Kick-off: food delivery robot for restaurants

Our dealers want a robot that carries dishes from the kitchen to the tables in hotpot and family restaurants. Waiters there walk all evening with heavy, hot trays. The product is a waitress figure behind a three-shelf trolley, both on one driven base. We plan 100 a year.

**Load.** Each shelf carries 10 kg. The restaurants' own stainless trays must fit: two of 400 x 500 x 48 mm below and one of 450 x 350 x 25 mm on top. Guests serve themselves, so nobody should have to reach over hot soup to get at the back of a tray. The robot must not nod while they do it.

**Room.** Aisles are narrow: at most 560 mm wide, able to turn round inside a 1150 mm circle, and at most 1800 mm high to pass under lamps. Empty mass is at most 90 kg, for delivery by van.

**Duty.** It runs at 0.3 m/s, fully laden, on tiles that are often wet and up 1:12 ramps. It runs five hours on a charge and recharges within ten hours overnight. It goes from the kitchen to fixed tables and back, and a dealer must be able to set out a route in a day. It stops for people in its way.

**Safety and care.** It needs an emergency stop to ISO 13850. Staff must be able to push a stopped robot aside. A litre of soup spilled on the shelves must not reach the electrics. A dealer's technician must be able to change batteries, fuses and drive wheels on site without taking the figure off.

We have a general metalworking shop with machining, sheet work, welding and painting. Regular suppliers do castings, extrusions, plastic mouldings and formings, rubber, springs, circuit boards, cable looms and textiles.

The designer's answer:

**What the aisle and the ramp ask for**

I start with weight. I first plan on 70 kg for the empty robot, but my tally of the pieces comes nearer 87, with 7 of ballast. I therefore size the drive for the full 90 kg and 30 of dishes, which is 120 kg laden, or 1180 N.

On a 1:12 ramp the slope takes 98 N and rolling at 2% takes 24 N. Gaining 0.5 m/s² adds 60 N. That makes 182 N, or 6.8 N·m at each of two 150 mm wheels. I allow 7.3 for the spinning rotors and seals.

The turning circle settles where the wheels go. Under the figure, 320 mm further back, they would leave the nose 800 mm ahead of the axle, and the robot would sweep more than 1600 mm. With two driven wheels at mid-length it turns on the spot, and its corners sweep about 1015 mm.

The trays set the width. From the middle outward come half the tray's body (187), play (2.3), the drawer's wall (1.5), a shim (1), a slide (12.7), a nut's head (0.5) and a 45 mm rail. That is 250, so the base is 500 wide. The trolley takes 605 mm of the length and the figure stands close behind it, 960 in all.

**Keeping the drive wheels on the floor**

Four castors in the corners give the widest stance, but six wheels on a rigid frame fail at a ramp's foot. With castor contacts 345 ahead and 395 behind, the floor there falls 345 x 395 / 740 / 12 = 15.3 mm away from the axle. Fixed drive wheels would hang in the air. So each wheel sits on an 8 mm steel arm pivoted 200 mm ahead of the axle, with ±5° of swing, or 17.4 mm each way. Rubber sleeves stop it at both ends.

The spring is a compromise. If it is too weak the tyres slip. If it is too strong it unloads the castors, and the robot nods when drawers are pulled. I choose 3 mm wire, 38 outside, 12 working coils and 168 free. That gives 1.6 N/mm and 120 N at the fitted 93 mm. Through the 305/200 lever, plus about 44 N of the unit's own weight, each tyre bears 227 N on the flat. At the ramp's foot 170 N is left.

A straight motor and gearbox won't fit. Motor, brake and encoder are already 130 mm long, and only 126 lies between the arm and the middle. So each 24 V, 100 W servo stands upright on a 30:1 right-angle gearhead. At 80% efficiency it gives 7.6 N·m at 100 rpm, against the 7.3 needed, and 0.78 m/s at most.

The gearhead should carry no weight. The axle slides in its hollow shaft and runs in two 6202 bearings, 28 mm apart, in a turned aluminium housing. At the bump stop the tyre bears about 295 N. The outer bearing then takes 295 x 59.5 / 28 = 630 N, well inside its 3750 N static rating. The axle sees 295 x 31.5 N·mm at 15 mm diameter, or 28 MPa.

**Three decks and a dry middle**

The base is a stack. A 3 mm steel plate carries the wheels, an aluminium plate the electrics and an aluminium deck the trolley, with sixteen hexagon pillars between. A 20 mm steel slab lies on the rear of the bottom plate as ballast, round the spine's pillars. The castors are 100 mm high, so they sit under welded bridges and the skirt can stay 30 mm off the floor. Screw heads hang to 25.6 mm, which leaves about 10 on a ramp's crest.

Soup gathers on the deck and runs through three tubes to the floor. The battery lid is screwed down on a foam gasket to keep that pool out. Drawer-switch leads pass the deck in sealed glands and hang in drip loops.

**Serving without reaching over soup**

Fixed shelves would be simpler. But the lower bay is 237 mm high and the tray 500 deep, so a guest in front would reach in over the hot dishes, and one at the side would have to lift them out from under the next shelf. The two lower shelves are therefore drawers on 450 mm full-extension slides. A sprung plunger latches each one, and a switch behind each keeps the robot still until both are shut.

**Making a hundred a year**

That volume suits laser-cut, folded and rolled sheet, which needs no tools of its own. Skirts, bands and drawer decks are 1.5 mm aluminium, all to one bowed plan. Large pieces that hands meet have their edges brushed at the bench before coating. Rails and posts are square tube, welded into two bolted frames.

Torso, head and arms are closed hollow shapes, so they are rotationally moulded in 3 mm nylon. Injection tools of that size make no sense here. The dress is open and tapered, so it is two thermoformed ABS halves. A stainless spine carries torso, arms and head. The torso hangs from its neck plate, and a 5 mm gap at the waist takes up the moulding's spread in length.

**Finding the table, and stopping**

Free navigation would need mapping and could lose its bearings among moving chairs. Magnetic tape with floor tags can be laid by a dealer, so the robot reads those. A scanner in a slot in the skirt watches for obstacles. From 0.3 m/s at 0.5 m/s² it stops in 90 mm, plus reaction.

Two 12 V, 20 Ah lead-acid blocks feed everything, with a fuse on the pole itself. The stop button drops a contactor, which cuts both drivers and lets the spring brakes close. While it is held, a release button frees the brakes past that contactor, so that staff can push the robot. Two small 12 V blocks in reserve feed it when the main battery is dead or switched off.

Battery leads are clipped along both sides of the middle plate, and the motor leads have loops for the arms' swing. Eight leads rise through the spine. Seven end in one keyed connector for the controls in the figure's back, and one goes on to the eyes.

**Assembly and service**

The order is bottom plate, castors, skids, drive units, ballast, middle plate, electrics, batteries, deck and front skirt. Then come both trolley frames, drawers, spine, dress, rear skirt, torso, arms, hood, controls and head. For batteries, the lower drawer comes out and then the lid. The two reserve blocks are reached from the side, with the front skirt off. Before it comes off, the scanner is unplugged through the battery hatch. Fuses lie behind a small door in the rear skirt, except the main one on the battery pole, which is under the lid, and a 2 A one on the main board, which is reached with the rear skirt off. The 1 A fuse in the reserve's lead resets itself. A wheel slides outward off its axle and drops through its well once the robot is raised.

**Check against the brief**

- Trays: met. The lower trays' 374 x 474 bodies stand in 380 x 480 openings, and the 450 x 350 top one has about 500 x 400 ahead of the hood. 10 kg a shelf: to be tested.
- Reach: missed in part. The drawers bring the lower trays out by 450 mm, and their last 117 mm stays under the nose of the shelf above, open to the sides. Someone who stands on one side still has the near dishes in front of the far ones, and the top tray doesn't move. A rack in each tray must hold the soup at the back, clear of the nose above, with no dish beside or behind it. Its sizes have to be worked out from the restaurants' pots, and it is to be tried with them.
- Nodding: to be tested. Nothing stops a guest from opening both loaded drawers at once. Without ballast I estimate 97 N·m holding against their 82, and a hand that presses on an open drawer's nose, 585 mm ahead of the front castors, would use up the rest with about 25 N. The 7.1 kg slab lies 665 mm behind those castors and adds 46 N·m. That leaves 97 + 46 - 82 = 61 N·m, which bears 61 / 0.585 = 104 N on the nose. An interlock between the drawers, without the slab, would bring about 95 N. If guests press harder than 104 N, it must be added to the slab, for (61 + 82 / 2) / 0.585 = 174 N.
- Width: met, 556 mm over the skids, of 560. Turning circle: met, about 1015 mm of 1150. Height: met, 1613 mm of 1800.
- Mass: not shown yet, 70 kg planned and about 87 by tally, of 90. Leads and paint, which the tally leaves out, must keep within the other 3, and have to be added up before release.
- Speed and ramp: speed is met, with up to 0.78 m/s against 0.3, and torque is met. Gaining speed on the ramp takes 7.3 N·m a wheel, which is close to the rated 7.6, but far below the servo's short peak of 19. Grip is to be tested. The hardest pull, 182/2 = 91 N a wheel, needs friction of 91/170 = 0.53 at the ramp's foot, which wet tiles may not give. A steady climb there needs 0.36. Without ballast, at 113 kg laden, these would be 0.50 and 0.34. If wet tiles give less than 0.53, the robot must gain speed more gently on ramps; below 0.36 it needs a tyre with more grip or a stronger spring.
- Five hours: to be tested. 70 W x 5 h = 350 Wh, from 480 nominal.
- Recharge: to be tested. 14.6 Ah at 3 A is about five hours, plus the slow finish.
- Route in a day, and the litre of soup: to be tested.
- Stopping for people: missed for table tops and low objects, otherwise to be tested. The scanner sees one plane, about 187 mm up, so both escape it. A depth camera in the top shelf's nose must watch for them. Its field, a seat that spilled soup can't reach and its lead's way down to the base have to be worked out, and its view close to the skirt is to be tested.
- ISO 13850: still to be assessed, above all because the release button works with the stop pressed.
- Pushing aside: to be tested. The release button frees the brakes, but the push still turns both motors through their 30:1 gears. How hard that is must be worked out from the gearheads' back-driving torque, which the supplier has to give. With a quite dead battery, or with the isolator off, the main battery can't open the brakes. Two 12 V, 0.8 Ah blocks on the middle plate then feed them through the button. Both brakes take 0.6 A, so even half of that charge lasts 0.4 / 0.6 h, or 40 minutes.
- Service: met for batteries, fuses and wheels, which are all reached as told above with the figure in place.

The soft stance comes from my layout, and stays open. Without skids and ballast, I estimate that about 40 N sideways at the shoulder would rock the empty robot, and 90 to 100 N would overturn it. Whether that bears a bump isn't shown, and nobody should lean on it. Guests will, though, so four nylon skids next to the castors reach 278 mm out, 12 mm off the floor. They can't go much lower, as a ramp's crest rises 10 mm there.

The robot leans 12 / 94 = 0.13 rad before a pair of skids bears. Its centre of mass, which I put 0.4 m up, has then moved 51 mm, and its 850 N act 274 - 51 = 223 mm inside the skids' edge. That holds 190 N·m, less 17 for the near tyre's spring, so it takes about 130 N at the shoulder, 1.3 m up, to overturn it. Someone who leans harder still can. How hard guests lean has to be tested, and so has whether the tyres still climb a wet ramp with the ballast. If guests lean harder than 130 N, the centre of mass must come down, or the buyer must be asked for a wider or heavier base.

The racks and the depth camera are not in the model that follows, and both hold up its release.

design.py (build123d, millimetres) builds the pieces and their assembly, and ends with product, the parts list, where each made piece names the folder of its shop programs. Its other words: bodies: what moves as one, the first standing still; joins: how the copies of a body hold; joints: a tree, each at 0 in the pose drawn; flexible: thin and springy; stops: copies that meet at the end of a range; couples: gears, screws, belts and cables; rolls: how it runs on the floor; springs: their two ends; cables: drawn only; order: each copy with the way it comes from, and how far; show: about six seconds of the product at work; along: threaded on before the wire is fixed; in_place: wound, tied or threaded where it sits; carries: the load of its use; yearly: how many are made in a year; spec: the ratings, loads, sizes and flows of such a product; drives: what moves each axis; tools: tool points with their payload; unit: two parts of one bought reducer or screw. Part 1 of 5:

FILE: design.py
"""Restaurant waiter robot: a fixed figure behind a three-shelf trolley, on one tape-guided, two-wheel base.
The origin is on the floor under the middle of the drive axle. The robot drives toward -y; its left side is +x."""

import functools
import math

from build123d import *


SIDES = (1, -1)  # left, right
ON = (Align.CENTER, Align.CENTER, Align.MIN)
UNDER = (Align.CENTER, Align.CENTER, Align.MAX)
CLEAR = {3: 3.4, 4: 4.5, 5: 5.5, 6: 6.6, 8: 9}  # clearance holes, ISO 273 medium
TAP_DRILL, MOUTH = {5: 4.2, 6: 5, 8: 6.8}, 0.3  # blind threads start with this chamfer
EDGE = 0.5  # chamfer on turned pieces
EDGE_BREAK = 0.25  # pieces that hands meet, and that are too large to tumble, have their cut edges brushed to this at the bench
SQUARE_HOLE = 10  # holes under this size keep their square edge, for screw heads and clinch nuts
CLINCH_HOLE = {3: 4.2, 4: 5.4, 5: 6.4, 6: 8.7}  # holes for self-clinching nuts and standoffs
RIVET_HOLE = {3: 5, 4: 6, 5: 7, 6: 9}  # holes for blind rivet nuts
RIVET_HEAD = {3: 0.8, 4: 0.5, 5: 1, 6: 1.5}
RIVET_NUT = {3: (7.5, 10), 4: (6.9, 10), 5: (10, 12), 6: (13, 14)}  # head diameter, length under the head

# Plan of base and shelves
HALF_W = 250
HALF_L = 480  # the rear end repeats the front
BOW_R = 900
BOW_ANGLE = 13.5
CORNER_R = 45
SHEET_T = 1.5  # skirts, bands, drawers, hood and back panel
PLATE_T = 3  # chassis plates and floor frames

# Yellow skirt and its scanner slot
SKIRT_Z = 30
DECK_Z = 317
SKIRT_GAP = 0.5  # each skirt ends this far from the axle's plane
SKIRT_SCREW_Y = (90, 340)
SKIRT_SCREW_IN = 22  # from the skirt's lower and upper edge
SLOT_Z = (170, 212)
SLOT_BACK_Y = -424
SLOT_END_Y = -388
SLOT_FLAT = 110
SLOT_WALL_R = 480
PORT_D, PORT_Z = 21, 140  # opening in front of the scanner's service socket
SCANNER_Y = -448
SCANNER_Z = 136
SCANNER_W, SCANNER_BASE_H, SCANNER_H, SCANNER_D = 50, 31, 70, 43
SCANNER_HOLES = 40
SCANNER_SOCKET, SCANNER_SOCKET_Z, SCANNER_PLUG, SCANNER_THREAD = (8, 35), 17, (10, 32), 7  # keyed M8 socket on its back, and the plug
BRACKET_T, BRACKET_W = 2, 90
BRACKET_SCREW_X, BRACKET_SCREW_Z = 35, 193
VENT_Y, VENT_Z, VENT_PITCH, VENT_COUNT, VENT_SLOT = 200, 245, 14, 10, (50, 5)
SOCKET_Y, SOCKET_Z, SOCKET_D = HALF_L - 4, 148, 16  # GX16 charge socket; it stays on the chassis when the skirt comes off
SOCKET_PORT, SOCKET_TONGUE = 24, 20  # its hole in the rear skirt, and half the width of the tongue that carries it
DOOR, DOOR_ANGLE, DOOR_OPENING, DOOR_SCREW_X = (260, 130), 7.8, (200, 104), 114  # service door over the isolator, fuses and terminals

# Chassis
FLANGE_H = 36
FLANGE_Y = 410
BOTTOM_TOP = SKIRT_Z + PLATE_T
PILLAR_L, PILLAR_AF, PILLAR_FACE_D, PILLAR_THREAD = 139, 17, 16, 20
MIDDLE_Z = BOTTOM_TOP + PILLAR_L
MIDDLE_TOP = MIDDLE_Z + PLATE_T
MIDDLE_W, MIDDLE_Y, MIDDLE_TAPER_Y, MIDDLE_BEND = 424, (-295, 385), (195, 300), 4
FIGURE_Y = 320
FOOT_W, FOOT_T, FOOT_PITCH = 120, 6, 96
SIDE_PILLARS = [(s * 190, y) for y in (-250, 170) for s in SIDES]
SPINE_PILLARS = [(s * FOOT_PITCH / 2, FIGURE_Y + k * FOOT_PITCH / 2) for k in (-1, 1) for s in SIDES]
PILLARS = SIDE_PILLARS + SPINE_PILLARS
CASTOR_D, CASTOR_W, CASTOR_H, CASTOR_TRAIL = 75, 25, 100, 25
CASTOR_PLATE, CASTOR_HOLES, CASTOR_T = (77, 67), (61.5, 51.5), 2.5
CASTOR_X, CASTOR_Y = 180, 370  # right in the corners: a wheel sweeps R63, and passes the plate's flange by 2.4
CASTORS = [(s * CASTOR_X, k * CASTOR_Y) for k in (-1, 1) for s in SIDES]
CASTOR_WELL_D, CASTOR_WELL_MOUTH = 132, 50  # each well runs out through the flange's bend
SKID_X, SKID_Y, SKID_L, SKID_H, SKID_LEAD = (204, 250, 278), 270, (64, 20), 18, 4  # 12 off the floor: a ramp's crest rises 10 there
SKID_SCREW, SKID_SEAT, SKID_BORE = (218, 18), 8, 12
BALLAST, BALLAST_PITCH, BALLAST_HOLE = (196, 240, 20), (160, 200), 24  # it keeps the tail down while both drawers are out
BRIDGE_W, BRIDGE_T = 2 * (FLANGE_Y - CASTOR_Y), 4
BRIDGE_LEGS = (-74, HALF_W - SHEET_T - BRIDGE_T / 2 - CASTOR_X)  # outward from the swivel's axis
BRIDGE_TAB, BRIDGE_TAB_H, TAB_PLAY = 30, 2.5, 0.2  # one leg stands in a slot of the bottom plate, the other in a notch of its flange
JIG_PIN = 6  # two pins of this size set a piece for welding
WHEEL_WELL_X, WHEEL_WELL_L, WHEEL_WELL_H = 110, 154, 10  # open to the flange: a wheel slides off its axle and drops out
BELLY_L, BELLY_TIE = 90, 8  # each well runs on under its gearmotor, which drops out once the axle is drawn outward
BATTERY = (77, 181, 167)  # 12 V 20 Ah block
BATTERY_X, BATTERY_Y = BATTERY[0] / 2, -155
BATTERY_TRAY, BATTERY_TRAY_T, BATTERY_TRAY_H, TRAY_WINDOW = (158, 185), 2, 25, (130, 150)
BATTERY_Z = BOTTOM_TOP + BATTERY_TRAY_T
STRAP_W, STRAP_T, STRAP_SCREW_X, PAD_T, PAD_SQUEEZE = 30, 2, 102, 8, 2.5
BAY_W, BAY_Y, MOTOR_BAY_W = 160, (-250, 50), 210  # opening in the middle plate for batteries, motors and their leads
HATCH, LID, LID_SCREWS = (230, 210), (270, 250), (252, 232)  # a driver reaches the strap's screws through it
LID_T, GASKET_T, GASKET_SQUEEZE = 2, 3, 1
LID_Z = DECK_Z + GASKET_T - GASKET_SQUEEZE
DRAINS, DRAIN_D, DRAIN_WALL, DRAIN_Z = [(-75, -345), *((s * 210, 225) for s in SIDES)], 12, 1.5, 26  # they lead spills from the deck past the electrics
RIM_LAP, RIM_IN, RIM_IN_X, RIM_BAR = 3, 11, 225, 10  # a rim round the rear deck laps over the skirt's edge
POLE_X, POLE_Y, POLE_D, POLE_H, POLE_THREAD, BOOT_H = 22, BATTERY[1] / 2 - 14, 12, 3, 10, 14
POLE_Z = BATTERY_Z + BATTERY[2]
FUSE_BOX, FUSE_PITCH, FUSE_BLADE, FUSE_WALL = (22, 52, 18), 30, 1, 1.5  # ISO 8820-5 SF 30 fuse, bolted straight on the plus pole
FUSE_BARB = (1, 10, 1.5)  # half of it stands proud of the cover's wall
LOOM_HOLE = 25
CLIP_W, CLIP_BAND, CLIP_REACH = 10, 1.2, 8  # P-clips; the reach is from the lead's side to the screw
CLIP_D, CLIP_X, CLIP_TURN_Y = 10, 120, -260  # the sensors' leads rise midway between the castors, and go round the batteries
SENSOR_CLIPS = ((0, -283), (CLIP_X, -235), (CLIP_X, -115))
POWER_D, POWER_X, POWER_TURN_Y = 6, (110, 24), (175, 235)  # the sleeved battery leads: plus runs on the left, minus on the right
POWER_CLIPS = [(s * x, y) for s in SIDES for x, places in zip(POWER_X, ((-62, 62, 155), (260, 368))) for y in places]
GUIDE_SENSOR_Y, GUIDE_SENSOR, GUIDE_SENSOR_EARS = -425, (160, 30), 176
TAG_READER_Y, TAG_READER, TAG_READER_EARS = -330, (80, 80), 96
DRIVER, DRIVER_X, DRIVER_Y, DRIVER_EARS = (76, 118, 34), 164, -30, 108
DRIVER_PLUG_PITCH = 22
RESERVE, RESERVE_X, RESERVE_Y = (25, 96, 62), (-152, -177.5), -165  # two 12 V 0.8 Ah blocks, which free the brakes when the main battery can't
RESERVE_Z = MIDDLE_TOP + RESERVE[2]
BOARD, BOARD_R, BOARD_Y, BOARD_T, STANDOFF_L = (160, 90), 4, 107, 1.6, 10
BOARD_HOLES = [(x, s * 26) for x in (-72, 0, 72) for s in SIDES]
DIN_Y, DIN_Z, DIN_L, DIN_HOLES, DIN_W, DIN_H = 395, 240, 180, 160, 35, 7.5  # EN 60715 top-hat rail; its devices face the service door
DIN_EAR, DIN_DEVICE, DIN_SHOULDER, DIN_TERMINALS, DIN_ENTRY = 20, 80, 50, 62, 30  # DIN_EAR: half the width of each ear that carries the rail
DIN_X = {"fuse": 66, "charge": 53, "brakes": 45, "control": 37, "breaker": 24, "contactor": -3, "ground": -39}
PLUG_ROW = 36  # the main board's keyed sockets stand in two rows, with the reserve's between them; only those of one pin-out take the same plug
PLUGS = {"lower drawer": (-68, -1), "right brake": (-52, -1), "right driver": (-38, -1), "tag reader": (-21, -1), "guide sensor": (-4, -1), "scanner": (16, -1),
         "left driver": (37, -1), "left brake": (52, -1), "upper drawer": (-68, 1), "24 V": (-54, 1), "charger": (-45, 1), "coil": (-36, 1), "brake rail": (-22, 1),
         "stop": (-6, 1), "start": (8, 1), "return": (21, 1), "screen": (36, 1), "eyes": (52, 1), "release": (68, 1), "reserve": (-68, 0)}

# Drive unit. Places along the axle are distances from the robot's middle plane.
WHEEL_D, WHEEL_W, TRACK = 150, 40, 400
AXLE_Z = WHEEL_D / 2
RATIO = 30
GEAR_FACE = 126
GEAR_W, GEAR_PILOT, GEAR_PCD = 60, 50, 70  # 60 mm servo flange
GEAR_ELBOW = 88  # from the flange face to the motor's axis
CARRIER, CARRIER_DEEP = (40, 12), 40  # the gearhead's own bearings locate its output by the planet carrier
MOTOR_FROM, MOTOR_L, BRAKE_L, ENCODER_L = 57, 72, 34, 24
ARM_X, ARM_T = GEAR_FACE, 8  # the gearhead bears on the arm's inner face, the bearing housing on its outer
SPIGOT_GAP, COLLAR_GAP = 1, 1.5  # housing and axle stand clear of the gearhead even if the raw plate is 0.65 thin
HOUSING_X, HOUSING_SPIGOT_D, HOUSING_SPIGOT_L = GEAR_FACE + SPIGOT_GAP, 56, ARM_T - SPIGOT_GAP
HOUSING_FLANGE_D, HOUSING_FLANGE_T, HOUSING_D, HOUSING_L = 84, 10, 50, 51
PILOT_H = 3  # the gearhead's pilot and the housing's recess
BEARING_BORE, BEARING_D, BEARING_W = 15, 35, 11  # 6202-2RS
BEARINGS = (135, 163)
HUB_X = (BEARINGS[1] + BEARING_W, 198)
SHOULDER_D, SHIELD_D = 30, 22
CLIP_GROOVE_D, CLIP_GROOVE_W, CLIP_T = 37, 1.6, 1.5  # DIN 472 35 x 1.5
AXLE_X, AXLE_THREAD, AXLE_LEAD = (101, HUB_X[1] - 1), 15, 0.8
WHEEL_PULL = HUB_X[1] - HUB_X[0] + 0.5  # the way that frees a wheel from its axle
STUB_D, COLLAR_D, COLLAR_L = 11.98, 20, BEARINGS[0] - GEAR_FACE - PILOT_H - COLLAR_GAP
WHEEL_SEAT_D = 14.98
SEAT_D = 15.006  # k5
RELIEF_D, RELIEF_W = 14.5, 2  # run-out for the grinding wheel
KEYS = ((4, 20, 2.5, 115), (5, 18, 3, 185))  # DIN 6885 A: width, length, depth in the shaft, place
SPACER_D, SPACER_BORE, SPACER_L = 20, 15.2, BEARINGS[1] - BEARINGS[0] - BEARING_W
CAP_D, CAP_T = 24, 3
PIVOT_Y, SWING = -200, 5  # 17.4 each way at the wheel; the foot and the crest of a 1:12 ramp ask for 15.4
PIVOT_TUBE_X, PIVOT_TUBE_L, PIVOT_TUBE_D, PIVOT_SPIGOT_D = 120, 70, 28, 24
PIVOT_SPIGOT_L = ARM_X + ARM_T - PIVOT_TUBE_X  # the shoulder squares the tube to the arm
BUSH_BORE, BUSH_D, BUSH_L, BUSH_FLANGE_D, BUSH_FLANGE_T = 10, 16, 10, 22, 3
SUPPORT_T, SUPPORT_W, SUPPORT_PLAY = 4, 44, 0.4
SUPPORT_GAP = PIVOT_TUBE_L + 2 * (BUSH_FLANGE_T + SUPPORT_PLAY)
SUPPORT_X = PIVOT_TUBE_X + PIVOT_TUBE_L / 2
SUPPORT_PINS = ((-18, -13), (18, 13))
PIN_D, PIN_GROOVE_D, PIN_GROOVE_W, PIN_END, PIN_LEAD = 9.95, 8, 1.1, 3, 1  # grooves for DIN 6799 8
PIN_GRIP = SUPPORT_GAP + 2 * (SUPPORT_T + SUPPORT_PLAY)
PIN_L = PIN_GRIP + 2 * (PIN_GROOVE_W + PIN_END)
SPRING_X, SPRING_Y = 161, 105
TAB_REACH, TAB_W, TAB_TENON = SPRING_X - ARM_X - ARM_T, 44, 20
GUIDE_D, GUIDE_THREAD, GUIDE_PLAY = 12.5, 14, 3
# A long, soft spring under a high preload: the tyre keeps its grip at a ramp's foot, and the castors keep their load on its crest.
SPRING_D, SPRING_WIRE, SPRING_COILS, SPRING_FREE = 38, 3, 12, 168
SPRING_Z = AXLE_Z + ARM_T / 2
SPRING_L = MIDDLE_Z - SPRING_Z
STOP_D, STOP_BORE = 26, 11
STOP_GAP = round((SPRING_Y - PIVOT_Y + STOP_D / 2) * math.tan(math.radians(SWING)), 1)
BUMP_L = SPRING_L - STOP_GAP
DROOP_L = AXLE_Z - ARM_T / 2 - STOP_GAP - BOTTOM_TOP

# Red trolley
SHELF_Z = (365, 650)
TOP_Z, TOP_T, TOP_BAND_H = 915, 2, 33
FRONT_Y, BACK_Y = -385, 125  # front of the front posts, back of the rear ones
RAIL, TUBE_WALL, TUBE_R = 45, 3, 4
RAIL_IN = HALF_W - RAIL
RAIL_HOLE_X, RAIL_HOLE_Y, RAIL_HOLE_D = 232, (-345, -112, 62), 20
PLUG_HEAD, PLUG_H, PLUG_DEEP, PLUG_BARB = 24, 1.5, 9, 0.4
POST = 20
POST_X = HALF_W - SHEET_T - POST / 2
POST_Y = (FRONT_Y + POST / 2, BACK_Y - POST / 2)
POST_L = (SHELF_Z[1] - RAIL - PLATE_T - SHELF_Z[0], TOP_Z - TOP_T - SHELF_Z[1])
POST_SCREWS = (35, 205)  # over each post's foot
FLOOR_WINDOW_Y = (-360, 100)
HOOD_Y, HOOD_Z, HOOD_R = -45, 1015, 3
CLEAT, CLEAT_T, CLEAT_L, CLEAT_SCREWS, CLEAT_SCREW_Z = 20, 3, 130, 100, 12
CLEAT_Y = (HOOD_Y + BACK_Y) / 2
WRIST_Z, WRIST_SLOT = 957, 60
PANEL_Y, PANEL_X = BACK_Y + RIVET_HEAD[4], HALF_W - SHEET_T - 0.5
LEDGE, LEDGE_Z = 20, HOOD_Z - SHEET_T - 0.3  # the back panel's top is folded under the hood's
BAY_PANEL = (2 * POST_X - POST - 2, POST_L[0] - 2, 3)  # drawn on the back panel without its foam tape
SEAM, BAND_GAP = 1, 3  # gaps between a drawer and the frame: beside it, and under its band
SLIDE_H, SLIDE_L, SLIDE_DEEP, SLIDE_T, SLIDE_BALL, SLIDE_MH, SLIDE_DH = 35, 450, 12.7, 1, 3.2, 28, 21
SLIDE_CX, SLIDE_DX = (37, 229, 421), (35, 225, 415)
SLIDE_Y, SLIDE_DROP = FRONT_Y + 3, 24  # its front end, and its middle under the shelf's top
SLIDE_X = RAIL_IN - RIVET_HEAD[4]
SHIM_T = 1  # one strip a side as drawn; with none or two, a welded drawer and frame leave each slide its 12.7 to 13.5
PAN_X = SLIDE_X - SLIDE_DEEP - SHIM_T
PAN_Y, PAN_DEPTH, PAN_END_H, PAN_RELIEF = (-407, 120), 39, 20, 5
PAN_FLANGE_Y, WEB_RELIEF = -395, 2  # the flanges end behind the lock; the walls run on to the band
TRAY_Y, DEEP_TRAY, FLAT_TRAY = -163, (400, 500, 48), (450, 350, 25)
TOP_TRAY_Y = -253
TRAY_RIM, TRAY_R, TRAY_T, TRAY_PLAY = 13, 32, 0.6, 3
PULL_Y, PULL_PITCH, PULL_SPAN, PULL_H, PULL_D = -446, 96, 108, 24, 5
LOCK_X, LOCK_Y, LOCK_PIN, LOCK_TRAVEL, LOCK_KNOB = 210, -412, 4, 4, 18
LOCK_L, LOCK_GAP = 15, 1  # the plunger's M8x1 thread, and the gap under it
LOCK_BLOCK, LOCK_BLOCK_T = 15, 8  # from the plunger's axis to the block's inner edges
CATCH_T, CATCH_X, CATCH_TONGUE_X, CATCH_FOOT = 2, (203, 246), 225, 38  # strike plate on the left rail's end
CATCH_SLOT, CATCH_LAND, CATCH_RAMP, CATCH_ANGLE = (8, 5.5), 11.5, 16, 20  # the ramp lifts the pin as the drawer shuts
CATCH_SCREW_X, CATCH_SCREW_DROP = (218, 237), 29
FEELER_X, FEELER_DROP, FEELER_D, FEELER_L = -150, 28, 12, 22  # a proximity switch sees each shut drawer's back
FEELER_LEAD, GLANDS = 4, [(x, 148) for x in (-180, -208)]  # each lead goes down through the deck in a sealed gland
GLAND_D, GLAND_AF, GLAND_H, GLAND_THREAD, GLAND_NUT = 12, 15, 21, 12, (17, 5)  # EN 62444 M12x1.5
DRIP_Z, DRIP_W = MIDDLE_TOP + 6, 30  # then it hangs in a loop, lower than the board

# White figure. Rows: height, half width, depth to the front, depth to the back, fullness. Depths
WALL = 3
MOULD_R, GLUE_GAP = 6, 0.1
TAPE_T = 0.6  # acrylic foam tape bonds the bay panels and the light shield, and lets them move on their backing
TRIM = 0.15  # the dress's halves are trimmed this far short of what they meet
HEM_Z = DECK_Z + WALL
WAIST_Z, NECK_Z = 930, 1372
DRESS_Z = WAIST_Z - 5  # the torso hangs from the neck plate; the gap takes up the moulding's 1% in length
RIB_W, RIB_T = 25, 8  # behind the dress's two seams
DRESS = ((300, 209, 176, 146, 2.3), (400, 203, 171, 143, 2.3), (550, 186, 155, 131, 2.3), (700, 160, 130, 113, 2.3),
         (820, 134, 103, 95, 2.3), (890, 117, 86, 82, 2.4), (945, 111, 81, 77, 2.4))
TORSO = ((915, 111, 81, 77, 2.4), (950, 116, 84, 81, 2.4), (990, 127, 90, 86, 2.5), (1075, 144, 108, 90, 2.7), (1141, 150, 125, 91, 2.9),
         (1185, 154, 128, 91, 3), (1240, 159, 108, 90, 3.2), (1268, 160, 94, 86, 3.2), (1295, 160, 77, 76, 3.2), (1315, 155, 64, 66, 3),
         (1331, 139, 54, 57, 2.7), (1340, 106, 49, 52, 2.3), (1347, 62, 45, 47, 2), (1360, 45, 43, 44, 2), (1385, 43, 43, 43, 2))
HEAD = ((1368, 38, 41, 35, 2.1), (1380, 57, 68, 50, 2.1), (1395, 68, 80, 62, 2.1), (1414, 79, 90, 75, 2.1), (1443, 90, 97, 88, 2.2),
        (1470, 96, 99, 96, 2.2), (1500, 98, 98, 100, 2.2), (1535, 93, 91, 97, 2.2), (1565, 77, 74, 81, 2.1), (1585, 55, 52, 58, 2),
        (1594, 34, 32, 35, 2), (1598, 14, 14, 14, 2))
# Arm rows, from the finger tips to the shoulder: y, z, tilt, inner and outer half width, front, back, fullness.
ARM_LINE_X, SHOULDER_X = 199, 152
ARM = ((-346, 955, -90, 13, 13, 6, 6, 2), (-340, 955, -90, 25, 25, 12, 12, 2.3), (-310, 955, -90, 36, 36, 17, 17, 2.6),
       (-268, 955, -90, 39, 39, 20, 20, 2.6), (-230, 956, -90, 29, 29, 21, 21, 2.2), (-198, 957, -90, 26, 26, 23, 23, 2),
       (-130, 958, -90, 33, 33, 31, 31, 2), (-48, 960, -90, 37, 38, 35, 36, 2),  # forearm and hand
       (-24, 966, -60, 37, 38, 35, 39, 2), (-6, 984, -30, 35, 37, 35, 40, 2), (0, 1008, 0, 34, 35, 36, 38, 2),
       (0, 1080, 0, 39, 40, 41, 41, 2), (0, 1160, 0, 44, 43, 46, 46, 2.1), (0, 1205, 0, 52, 44, 49, 49, 2.2),
       (0, 1245, 0, 64, 45, 51, 51, 2.3), (0, 1278, 0, 70, 45, 49, 49, 2.3), (0, 1299, 0, 70, 40, 43, 43, 2.3),
       (0, 1312, 0, 62, 29, 33, 33, 2.2), (0, 1319, 0, 36, 15, 19, 19, 2), (0, 1321, 0, 14, 7, 8, 8, 2))
ARM_FLAT_X = SHOULDER_X + RIVET_HEAD[6]
SHOULDER_Z, SHOULDER_T, SHOULDER_H, SHOULDER_BEND = 1245, 4, 58, 5  # each arm hangs on the spine by an angle bracket
SHOULDER_BOLT_Z = (SHOULDER_Z - 20, SHOULDER_Z + 20)
SHOULDER_ENDS = (14, -11)  # x of the bracket's inner end and y of its front end
SHOULDER_PLATE, SHOULDER_SCREWS = (84, 48), (54, 24)
SHOULDER_SLOT, SHOULDER_SLOT_Y = (94, 46), 9  # the bracket's way into the torso
BACK_FLAT = 80  # the cover with the controls lies on this face
BACK_HATCH, BACK_HATCH_Z = (258, 134), 1139
COVER_W, COVER_Z, COVER_T, COVER_R = 172, (995, 1280), 2, 25
COVER_Y = BACK_FLAT + RIVET_HEAD[4]
COVER_SCREWS = [(s * x, z) for x, z in ((70, 1256), (60, 1030)) for s in SIDES]
SPIGOT, SPIGOT_H, SPIGOT_PLAY, SPINE_HOLE = (160, 110), 12, 1, (110, 72)
HEM_OPENING, HEM_EAR = (340, 240), 24
HEM_EARS = [(s * 180, y) for y in (-130, 110) for s in SIDES]
SPINE, SPINE_WALL, NECK_PLATE_D, NECK_PLATE_T, NECK_SCREWS, NECK_HOLE = 40, 1.5, 66, 5, 27, 16
NECK_CLEAR = NECK_HOLE + 7  # room for the grommet's lip
SPINE_Z = DECK_Z + FOOT_T
COUPLER_Z, COUPLER_D, COUPLER_SCREWS, COUPLER_DEEP, COUPLER_OUT = 1170, 22, 36, 12, 40  # one keyed plug joins the back cover to the spine
COUPLER_X = SPINE / 2 + RIVET_HEAD[3]
SPINE_L = NECK_Z - WALL - NECK_PLATE_T - SPINE_Z
CROWN_HOLE = 50  # lets a driver reach the neck screws
VISOR_Z, VISOR_Y, VISOR_T, VISOR_PLAY = (1443, 1550), -30, 3, 0.7
LUG_X, LUG_L, LUG_T, MAGNET_X, MAGNET_D, MAGNET_T = 76, 18, 8, 82, 8, 2  # the visor pulls off for the eye board
MOUTH_Z, MOUTH_Y, MOUTH_R, MOUTH_L = 1423, -93, 3, 42
EYE_X, EYE_Z, EYE_DOTS, DOT_PITCH, DOT_D, MATRIX_T = 45, 1498, (13, 19), 4, 3.4, 7
PUPIL, PUPIL_UP = (14, 28), 8
EYE_BOARD, EYE_BOARD_Z, EYE_SPACER = (146, 92), 1494, 11
EYE_BOARD_HOLES = ((0, 40), (-62, -41), (62, -41))
EYE_POSTS = [(x, EYE_BOARD_Z + z) for x, z in EYE_BOARD_HOLES]
EYE_BOARD_Y = VISOR_Y - RIVET_HEAD[3] - EYE_SPACER - BOARD_T  # its front face
EYE_LEAD_Z = 1470
SHIELD_T, SHIELD_SILL, SHIELD_SIDE = 1, (80, -91), ((89, 1495), (75, 1549))  # black lining of the recess
SCREEN, SCREEN_Z, SCREEN_SCREWS = (140, 100, 14), 1202, (100, 60)
BUTTON_X, BUTTON_Z, BUTTON_HOLE, SENSOR_D = 49, 1128, 22.5, 18
SWITCH_Z, TAB_PITCH = 1090, 5.5  # power switch and brake release
SPEAKER_Z, SPEAKER_W, SPEAKER_SCREWS, SOUND_HOLE, SOUND_RINGS = 1052, 66, 53, 4, ((10, 6), (20, 12))

# Clothes and wig
CLOTH_T = 1.5
APRON = ((600, 187, 158, 131, 2.3, 9), (700, 168, 141, 119, 2.3, 8), (820, 142, 121, 101, 2.3, 5), (895, 119, 107, 87, 2.4, 0),
         (935, 115, 105, 84, 2.4, 0), (990, 134, 112, 91, 2.5, 3), (1060, 150, 123, 95, 2.7, 4), (1141, 156, 132, 96, 2.9, 1),
         (1185, 159, 133, 96, 3, 0), (1240, 164, 114, 95, 3.2, 0), (1295, 165, 83, 81, 3.2, 0), (1318, 159, 68, 70, 3, 0),
         (1333, 141, 57, 60, 2.7, 0), (1342, 107, 52, 55, 2.3, 0), (1349, 63, 48, 50, 2, 0), (1361, 48, 46, 47, 2, 0),
         (1385, 46, 46, 46, 2, 0))  # last in each row: depth of the folds
APRON_FOLDS, APRON_HEM_Z, APRON_SIDE_Y = 14, 620, -25
BIB = ((175, 1020), (146, 1065), (133, 1130), (126, 1200), (98, 1303))
STRAP_X, STRAP_NAPE_Z, TIE_Z = (58, 86), 1332, (903, 925)
POCKET_W, POCKET_Z, POCKET_HEM = 190, (965, 1112), 18
BIB_BUTTONS, BIB_BUTTON_D, BIB_BUTTON_RIM = ((102, -120, 1172), (100, -116, 1118)), 17, 3
PLACKET = ((88, 1100), (175, 1100), (175, 1303), (76, 1303))  # the doubled strip that carries the buttons
BIB_HEM = 24
SCARF = ((1296, 100, 89, 82, 2.4, 1), (1320, 96, 76, 75, 2.3, 2), (1340, 86, 67, 66, 2.1, 3), (1356, 68, 59, 57, 2, 2), (1371, 58, 55, 52, 2, 1))
SCARF_TIP_Z, SCARF_SIDE = 1304, (70, 1341)
WIG = ((1350, 104, 52, 96, 2.2, 4), (1362, 119, 65, 109, 2.2, 4), (1388, 128, 80, 117, 2.2, 4), (1440, 126, 98, 119, 2.2, 3),
       (1490, 123, 107, 118, 2.2, 3), (1522, 119, 105, 115, 2.2, 3), (1550, 109, 96, 106, 2.2, 2), (1570, 96, 84, 94, 2.1, 2),
       (1590, 73, 65, 73, 2, 1.5), (1603, 50, 45, 50, 2, 1), (1611, 24, 22, 24, 2, 0.5), (1613, 8, 8, 8, 2, 0))
WIG_CAP = ((1340, 94, 90, 78, 2.2), (1375, 80, 90, 70, 2.2), (1414, 83, 94, 79, 2.2), (1443, 91, 98, 89, 2.2), (1470, 97, 100, 97, 2.2),
           (1500, 99, 99, 101, 2.2), (1535, 94, 92, 98, 2.2), (1565, 77, 74, 81, 2.1), (1585, 55, 52, 58, 2), (1594, 34, 32, 35, 2), (1597.7, 14, 14, 14, 2))
WIG_LOCKS = 26
FACE_OPENING = ((80, 1340), (84, 1400), (91, 1445), (88, 1495), (74, 1530))
FRINGE = ((58, 1538), (44, 1535), (30, 1531), (20, 1518), (10, 1521), (0, 1513))


# ---------------------------------------------------------------- shared sketches and lofts

def rounded(path, radii):
    """Edges of a polyline whose corners are rounded."""
    edges, at = [], path[0]
    for before, corner, after, r in zip(path, path[1:], path[2:], radii):
        a, b = (corner - before).normalized(), (after - corner).normalized()
        back = r * math.tan(math.radians(a.get_angle(b)) / 2)
        edges += [Edge.make_line(at, corner - a * back), Edge.make_tangent_arc(corner - a * back, a, corner + b * back)]
        at = corner + b * back
    return [*edges, Edge.make_line(at, path[-1])]


def folded(points, t, r):
    """Section of a bent sheet. points: corners of its middle line; r: the inside radius, or one for each bend."""
    radii = r if isinstance(r, tuple) else (r,) * (len(points) - 2)
    path = [Vector(p) for p in points]
    lefts = [Vector(0, 0, 1).cross(b - a).normalized() for a, b in zip(path, path[1:])]
    corners = list(zip(lefts, lefts[1:]))
    mitres = [lefts[0], *((a + b) / (1 + a.dot(b)) for a, b in corners), lefts[-1]]
    with BuildSketch(mode=Mode.PRIVATE) as section:
        with BuildLine():
            for side in SIDES:
                add(rounded([p + m * side * t / 2 for p, m in zip(path, mitres)], [v if side * a.cross(b).Z > 0 else v + t for v, (a, b) in zip(radii, corners)]))
            for end in (0, -1):
                Line(path[end] - mitres[end] * t / 2, path[end] + mitres[end] * t / 2)
        make_face()
    return section.sketch


def cut_edges(sheet, t):
    """The edges that the laser leaves on both sides of a sheet of thickness t, but those of small holes."""
    sides = [face for face in sheet.faces() if 2 * face.area > t * sum(edge.length for edge in face.edges())]
    edges = [edge for face in sides for edge in face.edges()]
    return [edge for edge in edges if edges.count(edge) == 1 and not (edge.is_closed and edge.length < math.pi * SQUARE_HOLE)]


def bow(inset, to_y):
    """Corners of the bowed front, inset from the skirt's outside, with its sides running back to to_y."""
    angle = math.radians(BOW_ANGLE)
    x, tip = HALF_W - inset, BOW_R - HALF_L - (BOW_R - inset) / math.cos(angle)
    corner = tip + x * math.tan(angle)
    return [(-x, to_y), (-x, corner), (0, tip), (x, corner), (x, to_y)]


def bow_radii(inset):
    return CORNER_R - inset, BOW_R - inset, CORNER_R - inset


def bow_face(inset, to_y):
    corners = [Vector(p) for p in bow(inset, to_y)]
    with BuildSketch(mode=Mode.PRIVATE) as plan:
        with BuildLine():
            add(rounded(corners, bow_radii(inset)))
            Line(corners[-1], corners[0])
        make_face()
    return plan.sketch


def bow_strip(to_y):
    return folded(bow(SHEET_T / 2, to_y), SHEET_T, bow_radii(SHEET_T))


def grid(across, along):
    return [(s * across / 2, k * along / 2) for k in (-1, 1) for s in SIDES]


def mirrored(half):
    """Points of a half outline at +x, then those of the other half on the way back."""
    return [*half, *((-x, y) for x, y in reversed(half) if x)]


def even(rows, count):
    """Rows at even steps, on curves that pass through the given ones and never overshoot them."""
    steps = [math.dist(a[:2], b[:2]) + 0.6 * math.dist(a[3:7], b[3:7]) for a, b in zip(rows, rows[1:])]
    rates = [[(v - u) / h for u, v in zip(a, b)] for a, b, h in zip(rows, rows[1:], steps)]
    slopes = [rates[0], *([2 * p * q / (p + q) if p * q > 0 else 0 for p, q in zip(a, b)] for a, b in zip(rates, rates[1:])), rates[-1]]
    out = []
    for i in range(count):
        s, k = i * sum(steps) / (count - 1), 0
        while k < len(steps) - 1 and s > steps[k]:
            s, k = s - steps[k], k + 1
        t, h = s / steps[k], steps[k]
        out.append([(1 + 2 * t) * (1 - t) ** 2 * a + t * (1 - t) ** 2 * h * p + t * t * (3 - 2 * t) * b + t * t * (t - 1) * h * q
                    for a, b, p, q in zip(rows[k], rows[k + 1], slopes[k], slopes[k + 1])])
    return out


def ring(row, folds):
    """Points round one section, from its back."""
    y, z, tilt, inner, outer, front, back, n, ripple = row
    count, points = max(4 * folds, 32), []
    for k in range(count):
        t = 2 * math.pi * k / count
        c, s = -math.sin(t), math.cos(t)
        r = (abs(c) ** n + abs(s) ** n) ** (-1 / n)
        wave = ripple * (1 + math.cos(folds * t)) / 2
        u, v = r * c * ((outer if c > 0 else inner) + wave), r * s * ((back if s > 0 else front) + wave)
        points.append(Vector(u, y + v * math.cos(math.radians(tilt)), z + v * math.sin(math.radians(tilt))))
    return points


@functools.cache
def skin(rows, wall=0, folds=0, count=36):
    """A smooth solid through the rows; with wall, the same surface sunk so far along its normals."""
    full = [(*r, 0) if len(r) == 8 else (0, r[0], 0, r[1], *r[1:5], sum(r[5:])) for r in rows]
    laid = even(full, count)
    net = [ring(row, folds) for row in laid]
    if wall:
        sunk = [[p - (row[(j + 1) % len(row)] - row[j - 1]).cross(net[min(i + 1, count - 1)][j] - net[max(i - 1, 0)][j]).normalized() * wall
                 for j, p in enumerate(row)] for i, row in enumerate(net)]
        net = []
        for i, row in enumerate(sunk):  # each sunk ring is laid back into one plane
            way = Vector(0, 0, 1).rotate(Axis.X, laid[i][2])
            level, flat = sum(p.dot(way) for p in row) / len(row), []
            for j, p in enumerate(row):
                k = min(max(i - (p.dot(way) > level), 0), count - 2)
                a, b = sunk[k][j], sunk[k + 1][j]
                q = a + (b - a) * min(max((level - a.dot(way)) / (b - a).dot(way), -1), 2)
                flat.append(q + way * (level - q.dot(way)))
            net.append(flat)
    return Solid.make_loft([Wire([Edge.make_spline(r, periodic=True, parameters=list(range(len(r) + 1)))]) for r in net])


def slab(x=(-600, 600), y=(-600, 600), z=(0, 1700)):
    """The room between planes."""
    return Solid.make_box(x[1] - x[0], y[1] - y[0], z[1] - z[0], Plane((x[0], y[0], z[0])))


def from_behind(y):
    """A plane that looks to +y; on it a point is (-x, z)."""
    return Plane((0, y, 0), x_dir=(-1, 0, 0), z_dir=(0, 1, 0))


# ---------------------------------------------------------------- chassis and skirt

def flanged_plate(inset):
    """A chassis plate with its flat on z = 0 and a flange turned up along each side, close inside the skirts."""
    x = HALF_W - SHEET_T - PLATE_T / 2
    with BuildPart() as plate:
        with BuildSketch():
            add(bow_face(inset, 0))
            mirror(about=Plane.XZ)
            Rectangle(2 * (x - 1.5 * PLATE_T), 2 * HALF_L, mode=Mode.INTERSECT)
        extrude(amount=PLATE_T)
        with BuildSketch(Plane.XZ):
            add(folded([(-x, FLANGE_H), (-x, PLATE_T / 2), (x, PLATE_T / 2), (x, FLANGE_H)], PLATE_T, PLATE_T))
        extrude(amount=FLANGE_Y, both=True)
    return plate.part


def holes(places, d):
    """Round holes as a sketch."""
    with BuildSketch(mode=Mode.PRIVATE) as pattern:
        with Locations(*places):
            Circle(d / 2)
    return pattern.sketch


def skirt_holes():
    return holes([(s * y, SKIRT_SCREW_IN) for y in SKIRT_SCREW_Y for s in SIDES], CLINCH_HOLE[5])


SENSOR_SCREWS = [(s * ears / 2, y) for y, ears in ((GUIDE_SENSOR_Y, GUIDE_SENSOR_EARS), (TAG_READER_Y, TAG_READER_EARS)) for s in SIDES]
SPRINGS = [(s * SPRING_X, SPRING_Y) for s in SIDES]
DRIVER_SCREWS = [(s * DRIVER_X, DRIVER_Y + k * DRIVER_EARS / 2) for s in SIDES for k in (-1, 1)]
DIN_SCREWS = [(s * DIN_HOLES / 2, DIN_Z) for s in SIDES]
STRAP_SCREWS = [(s * STRAP_SCREW_X, BATTERY_Y) for s in SIDES]
CLIP_SCREWS = [(x + CLIP_D / 2 + CLIP_REACH, y) for x, y in SENSOR_CLIPS] + [(x - math.copysign(POWER_D / 2 + CLIP_REACH, x), y) for x, y in POWER_CLIPS]
PLATE_NUTS = DRIVER_SCREWS + STRAP_SCREWS + CLIP_SCREWS
BOARD_POSTS = [(x, BOARD_Y + y) for x, y in BOARD_HOLES]
LID_HOLES = [(i * LID_SCREWS[0] / 2, k * LID_SCREWS[1] / 2) for i in (-1, 0, 1) for k in (-1, 0, 1) if i or k]
LID_POSTS = [(x, BATTERY_Y + y) for x, y in LID_HOLES]
RAIL_BOLTS = [(s * RAIL_HOLE_X, y) for s in SIDES for y in RAIL_HOLE_Y]
HEM_SCREWS = [(x, FIGURE_Y + y) for x, y in HEM_EARS]
SKID_SCREWS = [(s * SKID_SCREW[0], k * SKID_Y + j * SKID_SCREW[1]) for k in (-1, 1) for s in SIDES for j in SIDES]
BALLAST_SCREWS = [(x, FIGURE_Y + y) for x, y in grid(*BALLAST_PITCH)]


def make_bottom_plate(brushed=True):
    with BuildPart() as plate:
        add(flanged_plate(2 * SHEET_T))
        with BuildSketch():
            add(holes(CASTORS, CASTOR_WELL_D))
            for y, size in ((GUIDE_SENSOR_Y, GUIDE_SENSOR), (TAG_READER_Y, TAG_READER)):
                with Locations((0, y)):
                    RectangleRounded(size[0] + 2, size[1] + 2, 3)
            add(holes(SENSOR_SCREWS, CLINCH_HOLE[4]))
            add(holes(PILLARS + BALLAST_SCREWS, CLEAR[8]))
            add(holes(SPRINGS, CLEAR[6]))
            add(holes(SKID_SCREWS, CLINCH_HOLE[6]))
            add(holes(DRAINS, DRAIN_D + 2))
            add(holes([(s * SUPPORT_X + x, PIVOT_Y + y) for s in SIDES for x, y in SUPPORT_PINS], JIG_PIN))
            with Locations(*grid(2 * (CASTOR_X + BRIDGE_LEGS[0]), 2 * CASTOR_Y)):
                Rectangle(BRIDGE_T + 2 * TAB_PLAY, BRIDGE_TAB + TAB_PLAY)
            with Locations((0, BATTERY_Y)):
                RectangleRounded(*TRAY_WINDOW, 10)
        extrude(amount=PLATE_T, mode=Mode.SUBTRACT)
        with BuildSketch() as wells:
            with Locations(*[(s * HALF_W, 0) for s in SIDES]):
                Rectangle(2 * (HALF_W - WHEEL_WELL_X), WHEEL_WELL_L)
            Rectangle(2 * HALF_W, BELLY_L)
            Rectangle(BELLY_TIE, BELLY_L, mode=Mode.SUBTRACT)
            fillet(wells.vertices(), 6)
            with Locations(*grid(2 * HALF_W, 2 * CASTOR_Y)):
                Rectangle(CASTOR_WELL_D, CASTOR_WELL_MOUTH)
        extrude(amount=WHEEL_WELL_H, mode=Mode.SUBTRACT)
        with BuildSketch(Plane.YZ):
            add(skirt_holes())
            with Locations(*[(s * CASTOR_Y, FLANGE_H) for s in SIDES]):
                Rectangle(BRIDGE_TAB + TAB_PLAY, 2 * PLATE_T)
        extrude(amount=HALF_W, both=True, mode=Mode.SUBTRACT)
        if brushed:  # the flanges' tops and ends, behind the skirts, are drawn square
            chamfer([edge for edge in cut_edges(plate, PLATE_T) if edge.center().Z < FLANGE_H / 2 and round(abs(edge.center().Y)) != FLANGE_Y], EDGE_BREAK)
    return plate.part


def make_castor_bridge():
    """Its short leg leads the castor's load into the plate's flange, and is welded from inside; its long one walls the well off from the leads."""
    top, flange, (inner, outer) = CASTOR_H - BOTTOM_TOP + BRIDGE_T / 2, FLANGE_H - PLATE_T, BRIDGE_LEGS
    with BuildPart() as bridge:
        with BuildSketch(Plane.XZ):
            add(folded([(inner, 0), (inner, top), (outer, top), (outer, flange)], BRIDGE_T, BRIDGE_T))
        extrude(amount=BRIDGE_W / 2, both=True)
        with Locations((inner, 0, 0), (outer, 0, flange)):
            Box(BRIDGE_T, BRIDGE_TAB, BRIDGE_TAB_H, align=UNDER)
        with Locations(*[(x, y, top) for y, x in grid(*CASTOR_HOLES)]):
            Hole(CLEAR[8] / 2)
    return bridge.part


def make_skid():
    """As on the left, with its top at z = 0. Its ends are swept back to turn chair legs aside, and its top is lower outside the plate, to let the skirt pass."""
    (inner, edge, outer), (root, tip) = SKID_X, SKID_L
    with BuildPart() as skid:
        with BuildSketch():
            Polygon((inner, -root / 2), (edge, -root / 2), (outer, -tip / 2), (outer, tip / 2), (edge, root / 2), (inner, root / 2), align=None)
        extrude(amount=-SKID_H)
        chamfer(skid.faces().sort_by(Axis.Z)[0].edges(), SKID_LEAD)
        add(slab(x=(HALF_W - 5, 600), z=(-1, 1)), mode=Mode.SUBTRACT)
        for depth, d in ((0, CLEAR[6]), (SKID_SEAT, SKID_BORE)):
            with BuildSketch(Plane.XY.offset(-depth)):
                add(holes([(SKID_SCREW[0], s * SKID_SCREW[1]) for s in SIDES], d))
            extrude(amount=-SKID_H, mode=Mode.SUBTRACT)
    return skid.part


def make_ballast():
    """The spine's pillars pass through it."""
    with BuildPart() as ballast:
        with BuildSketch():
            Rectangle(*BALLAST[:2])
            add(holes(grid(FOOT_PITCH, FOOT_PITCH), BALLAST_HOLE), mode=Mode.SUBTRACT)
            add(holes(grid(*BALLAST_PITCH), 8), mode=Mode.SUBTRACT)  # M8
        extrude(amount=BALLAST[2])
    return ballast.part


def make_battery_tray():
    t, h = BATTERY_TRAY_T, BATTERY_TRAY_H
    with BuildPart() as tray:
        for plane, (span, length) in ((Plane.XZ, BATTERY_TRAY), (Plane.YZ, BATTERY_TRAY[::-1])):
            with BuildSketch(plane):
                u = (span + t) / 2
                add(folded([(-u, h), (-u, t / 2), (u, t / 2), (u, h)], t, t))
            extrude(amount=length / 2 - t - 2, both=True)  # the corners stay open as reliefs and drains
    return tray.part


def make_pillar():
    with BuildPart() as pillar:
        with BuildSketch():
            RegularPolygon(PILLAR_AF / 2, 6, major_radius=False)
        extrude(amount=PILLAR_L)
        add(turned((0, 0), (PILLAR_FACE_D, 0), (PILLAR_FACE_D + PILLAR_L, PILLAR_L / 2), (PILLAR_FACE_D, PILLAR_L), (0, PILLAR_L)), mode=Mode.INTERSECT)  # corners chamfered
        for end in (Plane.XY.offset(PILLAR_L), Plane.XY.reverse()):
            with Locations(end):
                add(tapped(8, PILLAR_THREAD), mode=Mode.SUBTRACT)
    return pillar.part


def tapped(d, depth):
    """A blind tapped hole under z = 0, with its drilled run-out and point."""
    core, floor = TAP_DRILL[d], depth + d / 2
    with BuildPart(mode=Mode.PRIVATE) as hole:
        with BuildSketch(Plane.XZ):
            Polygon((0, 0), (0, -floor - 0.3 * core), (core / 2, -floor), (core / 2, -depth), (d / 2, -depth), (d / 2, -MOUTH), (d / 2 + MOUTH, 0), align=None)
        revolve(axis=Axis.Z)
    return hole.part

def make_middle_plate():
    """Two ears are folded up for the device rail, and a tongue down for the charge socket."""
    t, (front, rear), tail = PLATE_T, MIDDLE_Y, DIN_HOLES / 2 + DIN_EAR
    with BuildPart() as plate:
        with BuildSketch() as outline:
            Polygon(*mirrored([(MIDDLE_W / 2, front), (MIDDLE_W / 2, MIDDLE_TAPER_Y[0]), (tail, MIDDLE_TAPER_Y[1]), (tail, rear)]), align=None)
            fillet(outline.vertices().sort_by(Axis.Y)[:-2], 30)
            with Locations((0, sum(BAY_Y) / 2)):
                RectangleRounded(BAY_W, BAY_Y[1] - BAY_Y[0], 5, mode=Mode.SUBTRACT)
            RectangleRounded(MOTOR_BAY_W, 2 * BAY_Y[1], 10, mode=Mode.SUBTRACT)
            for places, d in ((PILLARS, CLEAR[8]), (SPRINGS, CLEAR[6]), (PLATE_NUTS, CLINCH_HOLE[4]), (BOARD_POSTS, CLINCH_HOLE[3])):
                add(holes(places, d), mode=Mode.SUBTRACT)
        extrude(amount=t)
        with BuildSketch(*[Plane.YZ.offset(x) for x, _ in DIN_SCREWS]):
            add(folded([(rear, t / 2), (DIN_Y - t / 2, t / 2), (DIN_Y - t / 2, DIN_Z + DIN_W / 2 - MIDDLE_Z)], t, MIDDLE_BEND))
        extrude(amount=DIN_EAR, both=True)
        with BuildSketch(Plane.YZ):
            add(folded([(rear, t / 2), (SOCKET_Y - t / 2, t / 2), (SOCKET_Y - t / 2, SOCKET_Z - SOCKET_D - MIDDLE_Z)], t, MIDDLE_BEND))
        extrude(amount=SOCKET_TONGUE, both=True)
        with BuildSketch(from_behind(rear)):
            add(holes([(x, z - MIDDLE_Z) for x, z in DIN_SCREWS], CLINCH_HOLE[4]))
            add(holes([(0, SOCKET_Z - MIDDLE_Z)], SOCKET_D + 0.3))
        extrude(amount=HALF_L, mode=Mode.SUBTRACT)
    return plate.part


def make_deck():
    """Drawn upside down, as it is bent: its top is z = 0."""
    with BuildPart() as deck:
        add(flanged_plate(SHEET_T + 0.5))
        with BuildSketch():
            with Locations((0, BATTERY_Y)):
                RectangleRounded(*HATCH, 10)
            for places, d in ((PILLARS, CLEAR[8]), (LID_POSTS, CLINCH_HOLE[4]), (RAIL_BOLTS, CLINCH_HOLE[6]), (HEM_SCREWS, CLINCH_HOLE[5]), ([(0, FIGURE_Y)], LOOM_HOLE),
                              (DRAINS, DRAIN_D + TAB_PLAY), (GLANDS, GLAND_D + TAB_PLAY)):
                add(holes([(-x, y) for x, y in places], d))
        extrude(amount=PLATE_T, mode=Mode.SUBTRACT)
        with BuildSketch(Plane.YZ):
            add(skirt_holes())
        extrude(amount=HALF_W, both=True, mode=Mode.SUBTRACT)
    return deck.part


def make_drain_tube():
    """Welded into the deck, and ground flush."""
    return sleeve(DRAIN_D, DRAIN_D - 2 * DRAIN_WALL, DECK_Z - DRAIN_Z)


def make_deck_rim(brushed=True):
    """Bedded on the deck in sealant; the rear skirt slides in under it. Drawn like that skirt, as if at the front."""
    with BuildPart() as rim:
        with BuildSketch(mode=Mode.PRIVATE) as opening:
            add(bow_face(RIM_IN, -BACK_Y - RIM_BAR))
            Rectangle(2 * RIM_IN_X, 2 * HALF_L, mode=Mode.INTERSECT)
            fillet(opening.vertices().filter_by(lambda corner: abs(corner.X) > RIM_IN_X - 1), 5)
        with BuildSketch() as outline:
            add(bow_face(-RIM_LAP, -BACK_Y))
            fillet(outline.vertices().group_by(Axis.Y)[-1], RIM_LAP)
            add(opening.sketch, mode=Mode.SUBTRACT)
        extrude(amount=PLATE_T)
        if brushed:
            chamfer(cut_edges(rim, PLATE_T), EDGE_BREAK)
    return rim.part


def make_battery_lid():
    with BuildPart() as lid:
        with BuildSketch():
            RectangleRounded(*LID, 10)
            add(holes(LID_HOLES, CLEAR[4]), mode=Mode.SUBTRACT)
        extrude(amount=LID_T)
    return lid.part


def make_lid_gasket():
    with BuildPart() as gasket:
        with BuildSketch():
            RectangleRounded(*LID, 10)
            RectangleRounded(*HATCH, 10, mode=Mode.SUBTRACT)
            add(holes(LID_HOLES, CLEAR[4]), mode=Mode.SUBTRACT)
        extrude(amount=GASKET_T)
    return gasket.part


def make_battery_strap():
    t, x = STRAP_T, BAY_W / 2 + 3
    top, end = BATTERY_Z + BATTERY[2] + PAD_T - PAD_SQUEEZE - MIDDLE_TOP + t / 2, STRAP_SCREW_X + 10
    with BuildPart() as strap:
        with BuildSketch(Plane.XZ):
            add(folded([(-end, t / 2), (-x, t / 2), (-x, top), (x, top), (x, t / 2), (end, t / 2)], t, t))
        extrude(amount=STRAP_W / 2, both=True)
        with Locations(*[(x, 0, t) for x, _ in STRAP_SCREWS]):
            Hole(CLEAR[4] / 2)
    return strap.part


def make_strap_pad():
    with BuildPart() as pad:
        with BuildSketch():
            RectangleRounded(2 * BATTERY[0] - 4, STRAP_W, 2)
        extrude(amount=PAD_T)
    return pad.part


def skirt():
    height = DECK_Z - SKIRT_Z
    with BuildPart() as half:
        with BuildSketch():
            add(bow_strip(-SKIRT_GAP))
        extrude(amount=height)
        with BuildSketch(Plane.YZ):
            add(holes([(-y, z) for y in SKIRT_SCREW_Y for z in (SKIRT_SCREW_IN, height - SKIRT_SCREW_IN)], CLEAR[5] + 0.5))
        extrude(amount=HALF_W, both=True, mode=Mode.SUBTRACT)
    return half.part


def make_upper_front_skirt(brushed=True):
    """Welded to the lower one behind the slot, and ground flush."""
    with BuildPart() as front:
        add(skirt())
        split(bisect_by=Plane.XY.offset(SLOT_Z[1] - SKIRT_Z))
        if brushed:
            chamfer(cut_edges(front, SHEET_T), EDGE_BREAK)
    return front.part


def make_lower_front_skirt(brushed=True):
    with BuildPart() as front:
        add(skirt())
        split(bisect_by=Plane.XY.offset(SLOT_Z[1] - SKIRT_Z), keep=Keep.BOTTOM)
        add(slab(y=(-2 * HALF_L, SLOT_END_Y), z=(SLOT_Z[0] - SKIRT_Z, DECK_Z)), mode=Mode.SUBTRACT)
        with BuildSketch(Plane.XZ.offset(-SLOT_BACK_Y)):
            add(holes([(0, PORT_Z - SKIRT_Z)], PORT_D))
        extrude(amount=HALF_L, mode=Mode.SUBTRACT)
        if brushed:
            chamfer(cut_edges(front, SHEET_T), EDGE_BREAK)
    return front.part


def make_rear_skirt(brushed=True):
    """It has the front's shape, and is turned half round in the robot."""
    with BuildPart() as rear:
        add(skirt())
        with BuildSketch(Plane.YZ):
            with Locations((-VENT_Y, VENT_Z - SKIRT_Z)), GridLocations(VENT_PITCH, 0, VENT_COUNT, 1):
                SlotOverall(*VENT_SLOT, rotation=90)
        extrude(amount=HALF_W, both=True, mode=Mode.SUBTRACT)
        with BuildSketch(Plane.XZ):
            add(holes([(0, SOCKET_Z - SKIRT_Z)], SOCKET_PORT))
            with Locations((0, DIN_Z - SKIRT_Z)):
                RectangleRounded(*DOOR_OPENING, 10)
        extrude(amount=2 * HALF_L, mode=Mode.SUBTRACT)
        with Locations(*[on_bow(s * DOOR_SCREW_X, DIN_Z - SKIRT_Z) for s in SIDES]):
            Cylinder(CLINCH_HOLE[4] / 2, 4 * SHEET_T, mode=Mode.SUBTRACT)
        if brushed:
            chamfer(cut_edges(rear, SHEET_T), EDGE_BREAK)
    return rear.part


def on_bow(x, z, out=0):
    """The place on the bowed front, so far out from the skirt, with its z axis square to it."""
    way = Vector(x, -math.sqrt(BOW_R ** 2 - x ** 2)) / BOW_R
    return Plane(Vector(0, BOW_R - HALF_L, z) + way * (BOW_R + out), x_dir=UP, z_dir=way).location


def make_service_door(brushed=True):
    """Rolled to lie on the rear skirt, and drawn like it as if at the front. z = 0 is its middle."""
    t, x, angle = SHEET_T, DOOR[0] / 2, math.radians(DOOR_ANGLE)
    tip = BOW_R - HALF_L - (BOW_R + t / 2) / math.cos(angle)
    with BuildPart() as door:
        with BuildSketch():
            add(folded([(-x, tip + x * math.tan(angle)), (0, tip), (x, tip + x * math.tan(angle))], t, BOW_R))
        extrude(amount=DOOR[1] / 2, both=True)
        fillet(door.edges().filter_by(lambda edge: abs(edge.length - t) < 0.01), 6)
        with Locations(*[on_bow(s * DOOR_SCREW_X, 0) for s in SIDES]):
            Cylinder(CLEAR[4] / 2, 4 * t, mode=Mode.SUBTRACT)
        if brushed:
            chamfer(cut_edges(door, SHEET_T), EDGE_BREAK)
    return door.part


def slot_wall_section():
    """The slot's back: flat behind the scanner, and swept back to both ends."""
    x, y, end = SLOT_FLAT, SLOT_BACK_Y + SHEET_T / 2, HALF_W - 2 * SHEET_T
    return folded([(-end, SLOT_END_Y + SHEET_T / 2), (-x, y), (x, y), (end, SLOT_END_Y + SHEET_T / 2)], SHEET_T, SLOT_WALL_R)


def make_slot_wall():
    with BuildPart() as wall:
        with BuildSketch():
            add(slot_wall_section())
        extrude(amount=SLOT_Z[1] - SLOT_Z[0])
        with BuildSketch(Plane.XZ):
            add(holes([(s * BRACKET_SCREW_X, BRACKET_SCREW_Z - SLOT_Z[0]) for s in SIDES], CLEAR[4]))
        extrude(amount=HALF_L, mode=Mode.SUBTRACT)
    return wall.part


def make_slot_roof():
    with BuildPart() as roof:
        with BuildSketch():
            add(bow_face(SHEET_T, SLOT_END_Y + 6))
        extrude(amount=SHEET_T)
    return roof.part


def make_slot_floor():
    with BuildPart() as floor:
        add(make_slot_roof())
        with BuildSketch():
            add(holes([(0, SCANNER_Y)], SCANNER_D + 1))
            with Locations((0, SLOT_BACK_Y + SHEET_T)):  # the scanner's bracket passes here
                Rectangle(BRACKET_W + 4, POST * 3, align=(Align.CENTER, Align.MIN))
        extrude(amount=SHEET_T, mode=Mode.SUBTRACT)
    return floor.part


def make_scanner_bracket():
    """Its origin is under the scanner's axis, on the scanner's seat."""
    t, y = BRACKET_T, SLOT_BACK_Y + SHEET_T - SCANNER_Y + BRACKET_T / 2
    with BuildPart() as bracket:
        with BuildSketch(Plane.YZ):
            add(folded([(-SCANNER_W / 2 - 1, -t / 2), (y, -t / 2), (y, BRACKET_SCREW_Z - SCANNER_Z + 10)], t, t))
        extrude(amount=BRACKET_W / 2, both=True)
        with Locations(*[(s * SCANNER_HOLES / 2, 0, 0) for s in SIDES]):
            Hole(CLEAR[3] / 2)
        with BuildSketch(Plane.XZ):
            add(holes([(s * BRACKET_SCREW_X, BRACKET_SCREW_Z - SCANNER_Z) for s in SIDES], CLINCH_HOLE[4]))
            add(holes([(0, SCANNER_SOCKET_Z)], SCANNER_PLUG[0] + 4))
        extrude(amount=-2 * y, mode=Mode.SUBTRACT)
    return bracket.part


# ---------------------------------------------------------------- drive unit; z runs outward along the axle

GEAR_SCREWS = grid(GEAR_PCD / math.sqrt(2), GEAR_PCD / math.sqrt(2))


def turned(*profile):
    """A body of revolution from (diameter, z) points."""
    with BuildPart(mode=Mode.PRIVATE) as body:
        with BuildSketch(Plane.XZ):
            with BuildLine():
                Polyline(*[(d / 2, z) for d, z in profile], close=True)
            make_face()
        revolve(axis=Axis.Z)
    return body.part


def make_arm_plate(brushed=True):
    with BuildPart() as arm:
        with BuildSketch() as outline:
            boss, nose, tail, end = HOUSING_FLANGE_D / 2 - 6, PIVOT_SPIGOT_D / 2 + ARM_T, 12.5, SPRING_Y + TAB_W / 2
            Polygon(*mirrored([(nose, PIVOT_Y - nose), (nose, -2 * boss), (boss, -boss), (boss, boss), (tail, 2 * boss), (tail, end)]), align=None)
            fillet(outline.vertices(), 12)
            Circle(HOUSING_SPIGOT_D / 2 + TAB_PLAY, mode=Mode.SUBTRACT)
            add(holes(GEAR_SCREWS, CLEAR[5]), mode=Mode.SUBTRACT)
            add(holes([(0, PIVOT_Y)], PIVOT_SPIGOT_D + TAB_PLAY), mode=Mode.SUBTRACT)
            with Locations((0, SPRING_Y)):  # mortise for the spring tab
                Rectangle(ARM_T + TAB_PLAY, TAB_TENON + TAB_PLAY, mode=Mode.SUBTRACT)
        extrude(amount=ARM_T)
        if brushed:
            chamfer(cut_edges(arm, ARM_T), EDGE_BREAK)
    return arm.part


def sleeve(outside, bore, length, edge=0):
    with BuildPart() as tube:
        Cylinder(outside / 2, length, align=ON)
        Cylinder(bore / 2, length, align=ON, mode=Mode.SUBTRACT)
        if edge:
            chamfer(tube.edges().filter_by(GeomType.CIRCLE), edge)
    return tube.part


def make_pivot_tube():
    with BuildPart() as tube:
        add(turned((BUSH_D, 0), (PIVOT_SPIGOT_D, 0), (PIVOT_SPIGOT_D, PIVOT_SPIGOT_L), (PIVOT_TUBE_D, PIVOT_SPIGOT_L), (PIVOT_TUBE_D, PIVOT_TUBE_L), (BUSH_D, PIVOT_TUBE_L)))
        chamfer(tube.faces().filter_by(Plane.XY).sort_by(Axis.Z)[::2].edges(), EDGE)
    return tube.part


def make_spring_tab():
    """Its origin is on the spring's axis; the tenon at -x is welded into the arm."""
    with BuildPart() as tab:
        with BuildSketch() as outline:
            with Locations((-TAB_REACH, 0)):
                Rectangle(TAB_REACH + TAB_W / 2, TAB_W, align=(Align.MIN, Align.CENTER))
                Rectangle(ARM_T, TAB_TENON, align=(Align.MAX, Align.CENTER))
            fillet(outline.vertices().group_by(Axis.X)[-1], 10)
            Circle(GUIDE_D / 2 + GUIDE_PLAY, mode=Mode.SUBTRACT)
        extrude(amount=ARM_T / 2, both=True)
    return tab.part
